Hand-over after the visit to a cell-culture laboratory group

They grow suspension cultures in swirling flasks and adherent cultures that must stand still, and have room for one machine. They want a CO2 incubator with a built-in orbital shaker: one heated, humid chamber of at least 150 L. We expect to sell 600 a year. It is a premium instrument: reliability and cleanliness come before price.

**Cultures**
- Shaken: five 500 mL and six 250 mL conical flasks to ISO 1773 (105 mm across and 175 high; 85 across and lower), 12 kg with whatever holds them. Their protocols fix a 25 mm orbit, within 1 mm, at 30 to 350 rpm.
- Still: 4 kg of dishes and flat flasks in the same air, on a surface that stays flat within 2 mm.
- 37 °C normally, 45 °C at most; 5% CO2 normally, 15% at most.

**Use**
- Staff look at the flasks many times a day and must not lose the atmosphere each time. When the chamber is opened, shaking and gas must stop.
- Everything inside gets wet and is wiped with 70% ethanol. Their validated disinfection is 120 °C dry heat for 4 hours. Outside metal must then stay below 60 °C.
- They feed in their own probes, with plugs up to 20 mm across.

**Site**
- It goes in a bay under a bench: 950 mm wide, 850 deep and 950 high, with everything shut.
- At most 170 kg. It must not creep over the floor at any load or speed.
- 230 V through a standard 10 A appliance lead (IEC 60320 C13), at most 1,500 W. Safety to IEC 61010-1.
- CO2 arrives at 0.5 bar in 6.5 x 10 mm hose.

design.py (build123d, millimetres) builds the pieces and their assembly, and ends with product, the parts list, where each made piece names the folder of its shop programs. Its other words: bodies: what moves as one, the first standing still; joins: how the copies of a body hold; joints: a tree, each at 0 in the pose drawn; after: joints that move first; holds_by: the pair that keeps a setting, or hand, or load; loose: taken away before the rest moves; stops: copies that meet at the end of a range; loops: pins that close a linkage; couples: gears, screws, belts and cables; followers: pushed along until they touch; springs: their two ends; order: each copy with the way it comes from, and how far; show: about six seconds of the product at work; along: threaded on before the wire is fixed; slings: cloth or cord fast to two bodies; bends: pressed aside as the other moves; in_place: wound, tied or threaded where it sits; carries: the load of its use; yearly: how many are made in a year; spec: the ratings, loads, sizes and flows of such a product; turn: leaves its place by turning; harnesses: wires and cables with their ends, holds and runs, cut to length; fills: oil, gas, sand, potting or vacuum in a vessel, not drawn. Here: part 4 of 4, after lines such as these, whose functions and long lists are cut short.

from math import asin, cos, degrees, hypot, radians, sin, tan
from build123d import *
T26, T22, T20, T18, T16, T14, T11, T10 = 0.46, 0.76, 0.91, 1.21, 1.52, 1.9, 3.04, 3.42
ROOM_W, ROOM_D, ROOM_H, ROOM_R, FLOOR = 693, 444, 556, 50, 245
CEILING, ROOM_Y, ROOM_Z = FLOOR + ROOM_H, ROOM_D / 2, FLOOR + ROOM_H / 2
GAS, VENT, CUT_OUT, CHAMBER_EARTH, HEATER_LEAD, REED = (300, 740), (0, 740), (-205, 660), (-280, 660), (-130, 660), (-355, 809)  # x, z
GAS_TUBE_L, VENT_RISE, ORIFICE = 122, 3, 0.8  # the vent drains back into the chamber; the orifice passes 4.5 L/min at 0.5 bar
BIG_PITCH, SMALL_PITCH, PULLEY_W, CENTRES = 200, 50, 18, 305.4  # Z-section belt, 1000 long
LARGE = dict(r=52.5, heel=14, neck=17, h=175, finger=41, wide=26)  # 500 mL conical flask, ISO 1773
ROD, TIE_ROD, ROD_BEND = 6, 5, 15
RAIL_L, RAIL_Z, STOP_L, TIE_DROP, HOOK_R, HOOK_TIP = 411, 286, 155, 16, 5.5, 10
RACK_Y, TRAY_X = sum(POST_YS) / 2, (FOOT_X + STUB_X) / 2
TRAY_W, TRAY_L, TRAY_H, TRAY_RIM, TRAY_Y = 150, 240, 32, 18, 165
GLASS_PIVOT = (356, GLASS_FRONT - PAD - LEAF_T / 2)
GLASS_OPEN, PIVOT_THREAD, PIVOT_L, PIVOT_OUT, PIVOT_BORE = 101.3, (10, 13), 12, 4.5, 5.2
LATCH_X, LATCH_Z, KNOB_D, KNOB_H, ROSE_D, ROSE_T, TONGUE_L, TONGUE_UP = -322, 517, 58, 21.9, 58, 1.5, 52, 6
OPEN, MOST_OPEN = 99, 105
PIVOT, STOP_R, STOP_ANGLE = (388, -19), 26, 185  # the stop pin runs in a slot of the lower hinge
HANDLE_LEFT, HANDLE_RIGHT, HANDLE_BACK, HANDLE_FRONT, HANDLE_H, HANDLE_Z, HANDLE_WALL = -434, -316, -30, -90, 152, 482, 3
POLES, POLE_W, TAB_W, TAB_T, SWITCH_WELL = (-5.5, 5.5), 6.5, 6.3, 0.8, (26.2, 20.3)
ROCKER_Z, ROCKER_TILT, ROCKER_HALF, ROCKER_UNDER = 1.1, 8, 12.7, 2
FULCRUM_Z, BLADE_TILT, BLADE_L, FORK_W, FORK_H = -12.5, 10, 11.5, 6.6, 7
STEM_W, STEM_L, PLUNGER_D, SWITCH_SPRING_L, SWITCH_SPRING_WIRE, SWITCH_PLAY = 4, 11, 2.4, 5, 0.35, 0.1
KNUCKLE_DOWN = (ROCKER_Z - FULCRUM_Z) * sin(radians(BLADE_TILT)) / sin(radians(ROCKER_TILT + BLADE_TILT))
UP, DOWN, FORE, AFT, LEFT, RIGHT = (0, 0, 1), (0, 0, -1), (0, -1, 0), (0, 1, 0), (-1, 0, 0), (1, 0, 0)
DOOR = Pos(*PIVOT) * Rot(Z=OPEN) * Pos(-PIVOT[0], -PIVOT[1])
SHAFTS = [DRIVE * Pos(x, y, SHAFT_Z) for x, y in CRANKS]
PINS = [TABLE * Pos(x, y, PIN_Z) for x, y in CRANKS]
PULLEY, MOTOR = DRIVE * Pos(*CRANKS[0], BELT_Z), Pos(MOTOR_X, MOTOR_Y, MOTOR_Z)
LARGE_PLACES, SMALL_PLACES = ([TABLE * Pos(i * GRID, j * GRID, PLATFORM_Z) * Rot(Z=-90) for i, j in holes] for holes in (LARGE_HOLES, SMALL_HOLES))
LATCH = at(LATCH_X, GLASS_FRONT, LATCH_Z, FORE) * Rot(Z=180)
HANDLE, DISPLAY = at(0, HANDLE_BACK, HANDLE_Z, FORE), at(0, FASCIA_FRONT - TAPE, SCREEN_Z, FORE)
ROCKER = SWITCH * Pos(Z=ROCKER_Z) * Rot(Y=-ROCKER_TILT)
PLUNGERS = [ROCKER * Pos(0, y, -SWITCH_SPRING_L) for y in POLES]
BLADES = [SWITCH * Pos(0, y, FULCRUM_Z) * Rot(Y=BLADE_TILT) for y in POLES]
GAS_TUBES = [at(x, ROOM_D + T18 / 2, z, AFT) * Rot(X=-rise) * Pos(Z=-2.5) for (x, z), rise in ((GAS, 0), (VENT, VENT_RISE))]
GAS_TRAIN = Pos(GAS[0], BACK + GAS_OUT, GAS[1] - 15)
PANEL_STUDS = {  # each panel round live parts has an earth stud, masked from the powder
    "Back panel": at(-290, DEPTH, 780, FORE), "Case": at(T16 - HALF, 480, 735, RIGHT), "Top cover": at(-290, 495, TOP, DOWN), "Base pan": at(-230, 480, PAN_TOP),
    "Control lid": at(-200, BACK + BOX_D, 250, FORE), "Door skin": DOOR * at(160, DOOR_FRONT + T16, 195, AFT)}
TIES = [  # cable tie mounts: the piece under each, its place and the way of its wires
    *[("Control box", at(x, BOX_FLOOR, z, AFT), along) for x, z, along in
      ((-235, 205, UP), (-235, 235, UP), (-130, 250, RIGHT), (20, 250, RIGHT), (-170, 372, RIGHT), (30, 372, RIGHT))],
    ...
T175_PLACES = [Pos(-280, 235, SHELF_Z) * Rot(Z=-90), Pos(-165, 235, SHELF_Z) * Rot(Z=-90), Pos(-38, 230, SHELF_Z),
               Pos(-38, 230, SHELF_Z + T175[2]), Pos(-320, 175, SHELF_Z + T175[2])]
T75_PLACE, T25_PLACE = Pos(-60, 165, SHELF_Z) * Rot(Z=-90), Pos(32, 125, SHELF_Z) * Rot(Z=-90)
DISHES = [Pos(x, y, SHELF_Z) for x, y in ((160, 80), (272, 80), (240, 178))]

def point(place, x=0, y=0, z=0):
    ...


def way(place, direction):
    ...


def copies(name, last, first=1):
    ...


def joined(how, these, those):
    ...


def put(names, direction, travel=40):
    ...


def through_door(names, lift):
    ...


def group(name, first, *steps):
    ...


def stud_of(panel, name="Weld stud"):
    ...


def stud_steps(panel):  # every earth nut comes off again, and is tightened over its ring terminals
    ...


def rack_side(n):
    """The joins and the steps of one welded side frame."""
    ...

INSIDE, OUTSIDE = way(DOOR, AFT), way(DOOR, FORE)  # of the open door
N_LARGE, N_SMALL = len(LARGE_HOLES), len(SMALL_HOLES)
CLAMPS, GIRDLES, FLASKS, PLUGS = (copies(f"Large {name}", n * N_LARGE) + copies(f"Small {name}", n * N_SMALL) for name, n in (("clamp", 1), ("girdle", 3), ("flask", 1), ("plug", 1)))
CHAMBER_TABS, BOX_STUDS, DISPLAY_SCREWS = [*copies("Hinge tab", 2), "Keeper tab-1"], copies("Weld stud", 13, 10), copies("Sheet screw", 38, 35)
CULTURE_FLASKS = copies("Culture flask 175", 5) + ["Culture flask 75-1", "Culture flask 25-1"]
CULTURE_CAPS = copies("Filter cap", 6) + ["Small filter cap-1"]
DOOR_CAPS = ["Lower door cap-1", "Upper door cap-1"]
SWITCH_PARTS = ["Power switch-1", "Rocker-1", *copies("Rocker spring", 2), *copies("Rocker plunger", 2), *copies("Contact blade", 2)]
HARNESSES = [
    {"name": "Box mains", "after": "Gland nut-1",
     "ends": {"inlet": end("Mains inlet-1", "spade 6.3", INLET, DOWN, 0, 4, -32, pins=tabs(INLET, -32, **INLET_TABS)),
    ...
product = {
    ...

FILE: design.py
    "bodies": {
        "cabinet": ["Base pan-1"],
        **{f"crank {k}": [f"{name}-{k}" for name in ("Eccentric shaft", "Main bearing inner", "Pin bearing inner", "Shaft washer", "Shaft screw")]
           + [f"Shaft washer-{k + 3}", f"Shaft screw-{k + 3}"]
           + ["Key-1", "Drive pulley-1", *copies("Counterweight", 2), *copies("Weight bolt", 2)] * (k == 1) for k in (1, 2, 3)},
        "table": ["Moving plate-1", "Platform-1", *copies("Pin bearing outer", 3), *copies("Upright", 4), *copies("Upright bolt", 4), *copies("Bellows cap", 4),
                  *copies("Pin circlip", 3), *copies("Cap ring", 4), *copies("Band clamp", 8, 5), *copies("Platform screw", 4), *CLAMPS, *GIRDLES, *FLASKS[1:], *PLUGS[1:],
                  *copies("Clamp base", len(CLAMPS)), *copies("Clamp screw", len(CLAMPS))],
        "rotor": ["Motor shaft-1", "Motor pulley-1", "Set screw-1"],
        "glass door": ["Glass-1", *copies("Hinge plate", 2), *copies("Hinge pad", 2), *copies("Glass screw", 4), *copies("Glass washer", 4), *copies("Glass nut", 4),
                       *copies("Glass sleeve", 4), *copies("Glass pivot", 2), *copies("Nylon washer", 2), "Latch rose-1", "Shoulder washer-1", "Wave washer-1",
                       "Latch screw-1", "Latch bumper-1", "Latch washer-1", "Latch nut-1", "Sensor magnet-1"],
        "knob": ["Latch knob-1"],
        "outer door": ["Door skin-1", "Door frame-1", *DOOR_CAPS, *copies("Door pin", 3), "Door liner-1", *copies("Liner screw", 8),
                       stud_of("Door skin"), stud_of("Door skin", "Stud nut"), *copies("Cover screw", 2), *DISPLAY_SCREWS,
                       "Door heater-1", "Door lagging-1", *copies("Long seal", 2), *copies("Short seal", 2), "Fascia-1", "Fascia plate-1", "Display-1", "Handle-1",
                       "Handle cover-1", *copies("Handle screw", 2), "Magnet holder-1", "Door magnet-1", "Magnet screw-1", "Grommet-2", *copies("Tie mount", 20, 18)],
        "rocker": ["Rocker-1", *copies("Rocker spring", 2)],
        **{f"plunger {k}": [f"Rocker plunger-{k}"] for k in (1, 2)},
        **{f"blade {k}": [f"Contact blade-{k}"] for k in (1, 2)},
        "flask": [FLASKS[0], PLUGS[0]],
        "tray": ["Water tray-1"],
        "dish": ["Dish-1", "Dish lid-1"],
    },
    "joins": [
        # TIG seams on chamber, door and hinge; resistance welds on nuts, stays, rack and shelf; stud welds on the studs
        *joined("weld", copies("Weld nut", 4), ["Base pan-1"]),
        *joined("weld", ["Chamber back-1", *CHAMBER_TABS, *copies("Bellows collar", 4)], ["Chamber shell-1"]),
        *joined("weld", ["Port tube-1", "Port rose-1", *copies("Gas tube", 2), *copies("Weld stud", 3), *copies("Chamber stay", 2)], ["Chamber back-1"]),
        *[[stud_of(panel), f"{panel}-1", "weld"] for panel in PANEL_STUDS], *joined("weld", BOX_STUDS, ["Control box-1"]),
        *joined("weld", ["Door frame-1", *DOOR_CAPS], ["Door skin-1"]),
        *joined("weld", DOOR_CAPS, ["Door frame-1"]),

        *joined("weld", copies("Door pin", 3), DOOR_CAPS[:1] + DOOR_CAPS),
        ["Hinge leg-1", "Lower hinge-1", "weld"],
        *rack_side(0)[0], *rack_side(1)[0], *joined("weld", copies("Shelf rib", 2), ["Shelf-1"]),
        *joined("press", copies("Main bearing outer", 3), ["Drive base-1"]),
        *joined("press", copies("Pin bearing outer", 3), ["Moving plate-1"]),
        *joined("press", copies("Main bearing inner", 3) + copies("Pin bearing inner", 3) + ["Drive pulley-1"], copies("Eccentric shaft", 3)),
        *joined("press", copies("Clinch nut", 2), ["Case-1"]),
        *joined("press", copies("Standoff", 6), ["Control box-1"]),
        *joined("press", copies("Door bush", 2), ["Lower hinge-1", "Upper hinge-1"]),  # sold oversize for an H7 seat
        *joined("press", copies("Rod cap", 16), copies("Rack post", 4) + copies("Rack stub", 4)),
        *joined("press", copies("Rack spacer", 8), copies("Rack post", 4)),
        *joined("press", copies("Port plug", 2), ["Port tube-1", "Port end-1"]), ["Vent filter-1", "Gas tube-2", "press"], ["Latch bumper-1", "Latch screw-1", "press"],
        ["Reset rod-1", "Thermal cut-out-1", "press"],
        *joined("press", ["Gas hose-1", "Gas hose-1", *PLUGS], ["Regulator-1", "Gas filter-1", *FLASKS]),
        *joined("press", CULTURE_CAPS, CULTURE_FLASKS),
        # silicone adhesive round the chamber and on the glass, elastic adhesive under the fascia, solvent cement on the ball studs, tape on the rest
        *joined("glue", ["Heater jacket-1", "Blanket-1", "Rear lagging-1"], ["Chamber shell-1", "Heater jacket-1", "Heater jacket-1"]),
        *joined("glue", ["Door heater-1", "Door lagging-1", "Fascia-1", "Fascia plate-1"], ["Door liner-1", "Door heater-1", "Door skin-1", "Fascia-1"]),
        *joined("glue", copies("Long seal", 2) + copies("Short seal", 2), ["Door liner-1"]),
        *joined("glue", ["Sensor magnet-1", "Latch rose-1"], ["Glass-1"]),
        ["Port end-1", "Port tube-1", "glue"],
        *joined("glue", copies("Ball stud", 2), ["Front shield-1"]),
        *joined("snap", copies("Ball stud", 2), copies("Stud socket", 2)),
        *joined("snap", ["Power switch-1", "Grommet-1", *copies("Stud socket", 2)], ["Case-1"]),
        *joined("snap", ["Network socket-1", *copies("Box grommet", 5)], ["Control box-1"]),
        ["Grommet-2", "Door frame-1", "snap"], *joined("snap", copies("Back grommet", 2), ["Back panel-1"]),
        *joined("snap", copies("Main circlip", 3), ["Drive base-1"]), *joined("snap", copies("Pin circlip", 3), ["Moving plate-1"]),
        *joined("clamp", copies("Hose clip", 2), ["Gas hose-1"]),
        *joined("clamp", copies("Band clamp", 8), copies("Bellows", 4)),
        ["Inner gasket-1", "Chamber shell-1", "clamp"],  # the channel's barbed jaws are closer than the rim is thick
        *joined("glue", copies("Tie mount", len(TIES)), [f"{name}-1" for name, _, _ in TIES]),
        *joined("rests", ["Shelf-1"] * 2 + ["Water tray-2"] * 2, ["Shelf rung-2", "Shelf rung-4", "Rack rail-1", "Rack rail-2"]),
        *[[rod, rail, "rests"] for rod in copies("Tie rod", 2) for rail in ("Rack rail-1", "Rack rail-3")],
        *joined("rests", copies("Rod cap", 8), ["Chamber shell-1"]),
        *joined("rests", [*CULTURE_FLASKS[:3], *CULTURE_FLASKS[5:], "Dish-2", "Dish-3"], ["Shelf-1"]),
        *[[CULTURE_FLASKS[a], CULTURE_FLASKS[b], "rests"] for a, b in ((3, 2), (4, 0), (4, 1))],
        *joined("rests", copies("Dish lid", 3), copies("Dish", 3)),
    ],
    "joints": [
        *[{"name": name, "type": "hinge", "on": "cabinet", "moves": f"crank {k + 1}", "at": point(SHAFTS[k], z=-10), "axis": UP}
          for k, name in enumerate(("orbit", "left idler", "right idler"))],
        {"name": "crank pin", "type": "hinge", "on": "crank 1", "moves": "table", "at": point(PINS[0], z=6), "axis": UP},
        {"name": "motor", "type": "hinge", "on": "cabinet", "moves": "rotor", "at": point(MOTOR), "axis": UP},
        # open, both doors stay where the hand leaves them; shut, the magnet holds the outer one and the latch the glass
        {"name": "door", "type": "hinge", "on": "cabinet", "moves": "outer door", "at": [*PIVOT, HANDLE_Z], "axis": UP, "range": [-OPEN, MOST_OPEN - OPEN], "holds_by": "hand"},
        {"name": "glass", "type": "hinge", "on": "cabinet", "moves": "glass door", "at": [*GLASS_PIVOT, ROOM_Z], "axis": UP, "range": [0, GLASS_OPEN],
         "after": {"latch": 90}, "holds_by": "hand"},
        {"name": "latch", "type": "hinge", "on": "glass door", "moves": "knob", "at": point(LATCH), "axis": AFT, "range": [0, 90], "holds_by": ["Wave washer-1", "Latch knob-1"]},
        {"name": "power", "type": "hinge", "on": "cabinet", "moves": "rocker", "at": point(ROCKER), "axis": UP, "range": [0, 2 * ROCKER_TILT], "holds_by": ["Rocker plunger-1", "Contact blade-1"]},
        *[{"name": f"blade {k}", "type": "hinge", "on": "cabinet", "moves": f"blade {k}", "at": point(p), "axis": DOWN, "range": [0, 2 * BLADE_TILT]} for k, p in enumerate(BLADES, 1)],
        *[{"name": f"plunger {k}", "type": "slide", "on": "rocker", "moves": f"plunger {k}", "at": point(p), "axis": way(p, UP), "range": [0, 0.4]} for k, p in enumerate(PLUNGERS, 1)],
        # every flask, tray and dish lifts out like the first, and so does the shelf
        *[{"name": f"{body} out", "type": "slide", "on": on, "moves": body, "at": where, "axis": UP, "range": [0, lift], "loose": True, "after": {"latch": 90, "glass": 90}}
          for body, on, where, lift in (("flask", "table", point(LARGE_PLACES[0]), 60), ("tray", "cabinet", [-TRAY_X, TRAY_Y, RAIL_Z], 45), ("dish", "cabinet", point(DISHES[0]), 30))],
    ],
    "loops": [*[{"between": ["table", f"crank {k + 1}"], "at": point(PINS[k], z=6), "axis": UP} for k in (1, 2)],
              *[{"between": [f"blade {k}", "rocker"], "type": "slot", "at": point(ROCKER, 0, y, -KNUCKLE_DOWN), "axis": UP, "along": way(BLADES[0], UP)} for k, y in enumerate(POLES, 1)]],
    "couples": [{"follows": "orbit", "drive": "motor", "between": ["Drive pulley-1", "Motor pulley-1"], "belt": "Belt-1"}],
    "followers": [{"joint": f"plunger {k}", "between": [f"Rocker plunger-{k}", f"Contact blade-{k}"], "toward": -1} for k in (1, 2)],
    "springs": [{"copy": f"Rocker spring-{k}", "from": [f"plunger {k}", point(p)], "to": ["rocker", point(p, z=SWITCH_SPRING_L)]} for k, p in enumerate(PLUNGERS, 1)],
    "stops": [
        {"joint": "door", "at": -OPEN, "between": ["Door magnet-1", "Strike-1"]},
        {"joint": "door", "at": MOST_OPEN - OPEN, "between": ["Door pin-2", "Lower hinge-1"]},
        {"joint": "glass", "at": GLASS_OPEN, "between": ["Latch bumper-1", "Door liner-1"]},  # it swings until it meets the outer door, wherever that stands
        *[{"joint": "latch", "at": angle, "between": ["Latch knob-1", "Latch rose-1"]} for angle in (0, 90)],
        *[{"joint": "power", "at": angle, "between": ["Rocker-1", "Power switch-1"]} for angle in (0, 2 * ROCKER_TILT)],
        *[{"joint": f"blade {k}", "at": angle, "between": [f"Contact blade-{k}", "Power switch-1"]} for k in (1, 2) for angle in (0, 2 * BLADE_TILT)],
    ],
    "slings": [[name, "cabinet", "table"] for name in copies("Bellows", 4)],  # rubber folds that sway with the orbit and are never taut
    "bends": [*[[name, FLASKS[0]] for name in (CLAMPS[0], *GIRDLES[:3])], ["Inner gasket-1", "Glass-1"],
              *[[lip, "Case-1"] for lip in copies("Long seal", 2) + copies("Short seal", 2)]],
    "harnesses": HARNESSES,
    "order": [
        {"put": ["Base pan-1"]},
        put(copies("Weld nut", 4), UP), *stud_steps("Base pan"), put(copies("Foot nut", 4), DOWN), *[put([f"Foot-{k}", f"Foot pad-{k}"], DOWN, 80) for k in (1, 2, 3, 4)],
        group("driven shaft", "Eccentric shaft-1", put("Key-1", RIGHT), put("Drive pulley-1", DOWN, 60), put("Counterweight-1", LEFT, 120),
              put("Counterweight-2", LEFT, 120), put(copies("Weight bolt", 2), UP, 60)),
        group("table", "Moving plate-1", *[put([f"Pin bearing outer-{k}", f"Pin bearing inner-{k}"], DOWN) for k in (1, 2, 3)],
              put(copies("Pin circlip", 3), DOWN), put(copies("Upright", 4), UP), put(copies("Upright bolt", 4), DOWN)),
        group("drive", "Drive base-1", *[put([f"Main bearing outer-{k}", f"Main bearing inner-{k}"], UP) for k in (1, 2, 3)],
              put(copies("Main circlip", 3), UP), put("@driven shaft", UP), put(copies("Eccentric shaft", 3, 2), UP), put("@table", UP),
              put(copies("Shaft washer", 3), DOWN), put(copies("Shaft screw", 3), DOWN), put(copies("Shaft washer", 6, 4), UP), put(copies("Shaft screw", 6, 4), UP)),
        put("@drive", UP, 100), put([*copies("Drive bolt", 4), "Tie mount-17"], UP, 120),
        group("motor", "Motor bracket-1", put(["Motor-1", "Motor shaft-1"], UP, 60), put(copies("Screw M5", 4), DOWN), put("Motor pulley-1", DOWN, 60), put("Set screw-1", RIGHT)),
        put("@motor", UP, 100), {"put": ["Belt-1"], "in_place": "opened"},
        put(copies("Bracket washer", 4), UP, 20), put(copies("Bracket bolt", 4), UP, 120),
        group("chamber", "Chamber shell-1", put(copies("Bellows collar", 4), UP), put("Chamber back-1", AFT), put(CHAMBER_TABS, FORE),
              put(["Port tube-1", "Gas tube-1", *copies("Weld stud", 3), *copies("Chamber stay", 2)], AFT), put("Gas tube-2", way(GAS_TUBES[1], UP)), put("Port rose-1", FORE),
              put("Heater jacket-1", AFT, 580), put("Blanket-1", AFT, 580),  # the mats are stuck on one by one, and the blanket is wrapped round
              put(["Thermal cut-out-1", "Temperature probe-1"], AFT), put(copies("Stud nut", 3), AFT),
              put("Probe nut-1", FORE), put("Rear lagging-1", AFT, 140), put("Port end-1", AFT), put("CO2 sensor-1", DOWN, 60), put("Gland nut-2", UP, 60)),
        group("cabinet", "Case-1", *stud_steps("Case"), put(copies("Clinch nut", 2), DOWN), put(["Strike-1", *[f"Tie mount-{k}" for k in (9, 10, 15, 16)]], LEFT),
              put([*copies("Screw M4", 6, 5), *[f"Tie mount-{k}" for k in (7, 8, 13, 14)]], RIGHT), put(["Door sensor-1", "Grommet-1"], FORE),
              put(["Probe nut-2", *copies("Chamber spacer", 6)], AFT), put("@chamber", AFT, 600),
              put(["Lower pivot bracket-1", "Upper pivot bracket-1", "Keeper-1"], FORE), put(copies("Bracket screw", 6), FORE), put(SWITCH_PARTS, LEFT)),
        put("@cabinet", UP, 350), put([*copies("Case screw", 2), *copies("Stud socket", 2)], FORE), put("Reset rod-1", AFT),
        group("back", "Back panel-1", *stud_steps("Back panel"), put(copies("Tie mount", 12, 11) + copies("Back grommet", 2), AFT)),
        put("@back", AFT, 60), put([*copies("Sheet screw", 6), *copies("Sheet screw", 34, 31), *copies("Case screw", 4, 3), "Port plug-2", "Air pump-1"], AFT),
        group("gas train", "Gas valve-1", put("Regulator-1", DOWN), put("Gas hose-1", DOWN), put("Gas filter-1", DOWN),
              {"put": copies("Hose clip", 2), "in_place": "threaded"}),  # slipped onto the hose before it goes on, and pinched last
        put("@gas train", AFT), put(copies("Sheet screw", 30, 27), AFT), put("Vent filter-1", way(GAS_TUBES[1], UP)),
        put(copies("Cap ring", 4), UP), put(copies("Bellows cap", 4), UP), put(copies("Bellows", 4), UP, 150), {"put": copies("Band clamp", 8), "in_place": "opened"},
        *rack_side(0)[1], *rack_side(1)[1],
        *[through_door(names, lift) for names, lift in ((copies("Tie rod", 2), 130), (copies("Water tray", 2), 45), (["Platform-1"], 45))],
        put(copies("Platform screw", 4), UP), put(CLAMPS, UP), put(copies("Clamp base", len(CLAMPS)), UP, 70), put(copies("Clamp screw", len(CLAMPS)), UP, 70),
        put("Port plug-1", FORE), put(FLASKS, UP, 60), {"put": GIRDLES, "in_place": "threaded"},  # hooked into the fingers before the flasks go in
        put(PLUGS, UP), group("shelf", "Shelf-1", put(copies("Shelf rib", 2), DOWN)), through_door(["@shelf"], 15),
        *[group(f"ware {k}", name, put(cap, way(place, RIGHT)))
          for k, (name, cap, place) in enumerate(zip(CULTURE_FLASKS, CULTURE_CAPS, T175_PLACES + [T75_PLACE, T25_PLACE]))],
        *[through_door([f"@ware {k}"], 5) for k in (2, 3, 0, 1, 5, 6, 4)], put(copies("Dish", 3), UP), put(copies("Dish lid", 3), UP),
        put("Inner gasket-1", FORE),
        group("glass door", "Glass-1", put(copies("Glass sleeve", 4), FORE), put([*copies("Hinge pad", 2), "Latch rose-1", "Sensor magnet-1"], FORE),
              put(copies("Hinge plate", 2), FORE), put(copies("Glass screw", 4), FORE), put([*copies("Glass washer", 4), "Latch washer-1"], AFT),
              put([*copies("Glass nut", 4), "Latch nut-1"], AFT)),  # the latch is screwed together with the glass hung and swung open
        put("@glass door", FORE, 60), put([*copies("Nylon washer", 2), "Shoulder washer-1"], FORE), put("Glass pivot-1", DOWN, 20), put("Glass pivot-2", UP, 20),
        {**put("Latch knob-1", FORE), "turn": {"at": point(LATCH), "axis": AFT, "angle": 90}},
        put("Wave washer-1", FORE), put("Latch screw-1", FORE), put("Latch bumper-1", FORE),
        group("lower hinge", "Lower hinge-1", put("Hinge leg-1", DOWN), put("Door bush-1", UP)), put("@lower hinge", FORE), put(copies("Hinge screw", 2), FORE),
        group("fascia", "Fascia-1", put("Fascia plate-1", OUTSIDE)),
        group("liner", "Door liner-1", put("Door heater-1", OUTSIDE), put("Door lagging-1", OUTSIDE)),
        group("lower cap", DOOR_CAPS[0], put(copies("Door pin", 2), DOWN)), group("upper cap", DOOR_CAPS[1], put("Door pin-3", UP)),
        group("door", "Door skin-1", put("@lower cap", INSIDE, 80), put("@upper cap", INSIDE, 80), *stud_steps("Door skin"), put("Door frame-1", INSIDE),
              put("Grommet-2", INSIDE), {"put": copies("Tie mount", 20, 18), "path": [way(DOOR, (0, 20, 60)), way(DOOR, (0, 60, 0))]},
              put("@fascia", OUTSIDE, 70), put("Handle-1", OUTSIDE, 70), put(["Handle cover-1", "Display-1"], INSIDE),
              put(copies("Handle screw", 2) + copies("Cover screw", 2) + DISPLAY_SCREWS, INSIDE),
              put("Magnet holder-1", INSIDE), put("Door magnet-1", INSIDE), put("Magnet screw-1", INSIDE),
              put("@liner", INSIDE, 70), put(copies("Liner screw", 8), INSIDE), put(copies("Long seal", 2), INSIDE), put(copies("Short seal", 2), INSIDE)),
        put("@door", UP, 20),
        group("upper hinge", "Upper hinge-1", put("Door bush-2", DOWN)), put("@upper hinge", UP), put(copies("Screw M5", 6, 5), UP),
        group("top", "Top cover-1", *stud_steps("Top cover")), put("@top", UP), put(copies("Top screw", 12), UP),
        group("control box", "Control box-1", put(copies("Standoff", 6), FORE), put(BOX_STUDS + copies("Box grommet", 4) + copies("Tie mount", 6), AFT), put("Box grommet-5", RIGHT),
              put(["Power supply-1", "Heater relay-1", "Safety relay-1", "Control board-1", *copies("Stud nut", 13, 10)], AFT, 100),
              put(copies("Supply washer", 4), FORE), put(copies("Supply screw", 4), FORE),
              put(copies("Screw M3", 6) + copies("Sheet screw", 26, 23), AFT), put(["Mains inlet-1", "Network socket-1", "Alarm gland-1"], LEFT, 50),
              put(copies("Inlet screw", 2), LEFT), put(["Gland nut-1", *copies("Inlet nut", 2)], RIGHT)),
        put("@control box", AFT), put(copies("Sheet screw", 10, 7), AFT),
        group("lid", "Control lid-1", *stud_steps("Control lid")), put("@lid", AFT),
        put(copies("Sheet screw", 16, 11), AFT), put("Rear guard-1", AFT, 120), put(copies("Sheet screw", 22, 17), AFT),
        put("Side shield-1", RIGHT), put("Side shield-2", LEFT), put(copies("Screw M4", 4), DOWN, 20),
        group("front shield", "Front shield-1", put(copies("Ball stud", 2), AFT, 100)), put("@front shield", FORE),
    ],
    "show": [
        {"move": {"power": 2 * ROCKER_TILT}, "seconds": 0.3},
        {"move": {"latch": 90}, "seconds": 0.4}, {"move": {"glass": 80}, "seconds": 0.8}, {"move": {"glass": 0}, "seconds": 0.8}, {"move": {"latch": 0}, "seconds": 0.4},
        {"move": {"motor": 5760}, "seconds": 3, "steady": True},
        {"move": {"door": -OPEN}, "seconds": 1.2},
    ],
    "carries": [{"on": ["Platform-1"], "newtons": 150}, {"on": ["Shelf-1"], "newtons": 50}],
    "fills": [{"in": name, "of": "water", "litres": litres} for names, litres in ((FLASKS[:N_LARGE], 0.15), (FLASKS[N_LARGE:], 0.08), (copies("Water tray", 2), 0.25)) for name in names],
    "spec": {
        "size": [None, None, 850], "grams": 152000, "volts": 230, "watts": 1130, "rpm": 400, "range_c": [20, 120],  # from 4 over the room's to 50 in use, 120 to disinfect
        "wetted": ["Chamber shell-1", "Chamber back-1", "Water tray-1", "Shelf-1", "Platform-1", "Inner gasket-1", "Bellows-1", "Glass-1"], "meets": ["water", "ethanol"],
        "mates": [["Dish-1", "dish 90"], ["Base pan-1", "M10"]],
        "work": [{"drive": "motor", "by": "motor", "out": "orbit", "travel": 360 * SMALL_PITCH / BIG_PITCH, "newtons": 600, "rated": 330}],
        "hot": {"Heater jacket-1": 130, "Door heater-1": 125},
        "flows": [{"of": "CO2", "bar": 0.5, "in": point(GAS_TRAIN, z=-117), "out": [GAS[0], ROOM_D + 2, GAS[1]], "bore": ORIFICE}],
        "loads": [{"on": "Platform-1", "newtons": 460, "way": RIGHT}, {"on": "Handle-1", "newtons": 100, "way": OUTSIDE}],  # the fully loaded platform at 400 rpm; a hard pull
        "acts": [
            {"act": "key press", "joint": "power", "from": 0, "to": 2 * ROCKER_TILT, "grip": "Rocker-1", "at": point(ROCKER, 11.5, 0, 3), "hold": "Case-1",
             "by": [*copies("Rocker spring", 2), *[[f"Rocker plunger-{k}", f"Contact blade-{k}"] for k in (1, 2)]],
             "curve": [[0, 5.2], [4, 3.6], [8, 1.5], [12, -0.6], [16, -2.2]], "source": "worked"},
            {"act": "door", "joint": "door", "from": -OPEN, "to": 0, "grip": "Handle cover-1", "at": point(DOOR * HANDLE, -425, 45, -T11), "hold": "Case-1",
             "by": ["Door magnet-1"], "curve": [[-OPEN, 40], [0.3 - OPEN, 6], [2 - OPEN, 0.5], [0, 0.5]], "source": "worked"},
            {"act": "turn the latch", "joint": "latch", "from": 0, "to": 90, "grip": "Latch knob-1", "at": point(LATCH, z=KNOB_H - 4), "hold": "Case-1",
             "by": ["Wave washer-1", ["Latch knob-1", "Keeper-1"], "gasket pressure"], "curve": [[0, 380], [20, 360], [35, 190], [90, 190]], "source": "worked"},
            {"act": "swing the glass open", "joint": "glass", "from": 0, "to": 90, "grip": "Latch knob-1", "at": point(LATCH, z=KNOB_H - 4), "hold": "Case-1",
             "by": ["adhesion of the gasket"], "curve": [[0, 4], [1, 0.3], [90, 0.3]], "source": "worked"},
            {"act": "spring clamp", "joint": "flask out", "from": 0, "to": 60, "grip": FLASKS[0], "at": point(LARGE_PLACES[0], z=LARGE["h"] - 15), "hold": "Platform-1",
             "by": [[CLAMPS[0], FLASKS[0]], *GIRDLES[:3]], "curve": [[0, 30], [24, 50], [40, 3], [60, 3]], "source": "worked"},
            {"act": "lift", "joint": "tray out", "from": 0, "to": 45, "grip": "Water tray-1", "at": [TRAY_W / 2 - TRAY_X, TRAY_Y, RAIL_Z + ROD / 2], "hold": "Case-1",
             "by": [], "curve": [[0, 5], [45, 5]], "source": "worked"},
            {"act": "lift", "joint": "dish out", "from": 0, "to": 30, "grip": "Dish-1", "at": point(DISHES[0], z=5), "hold": "Shelf-1",
             "by": [], "curve": [[0, 0.2], [30, 0.2]], "source": "worked"},
        ],
    },
}
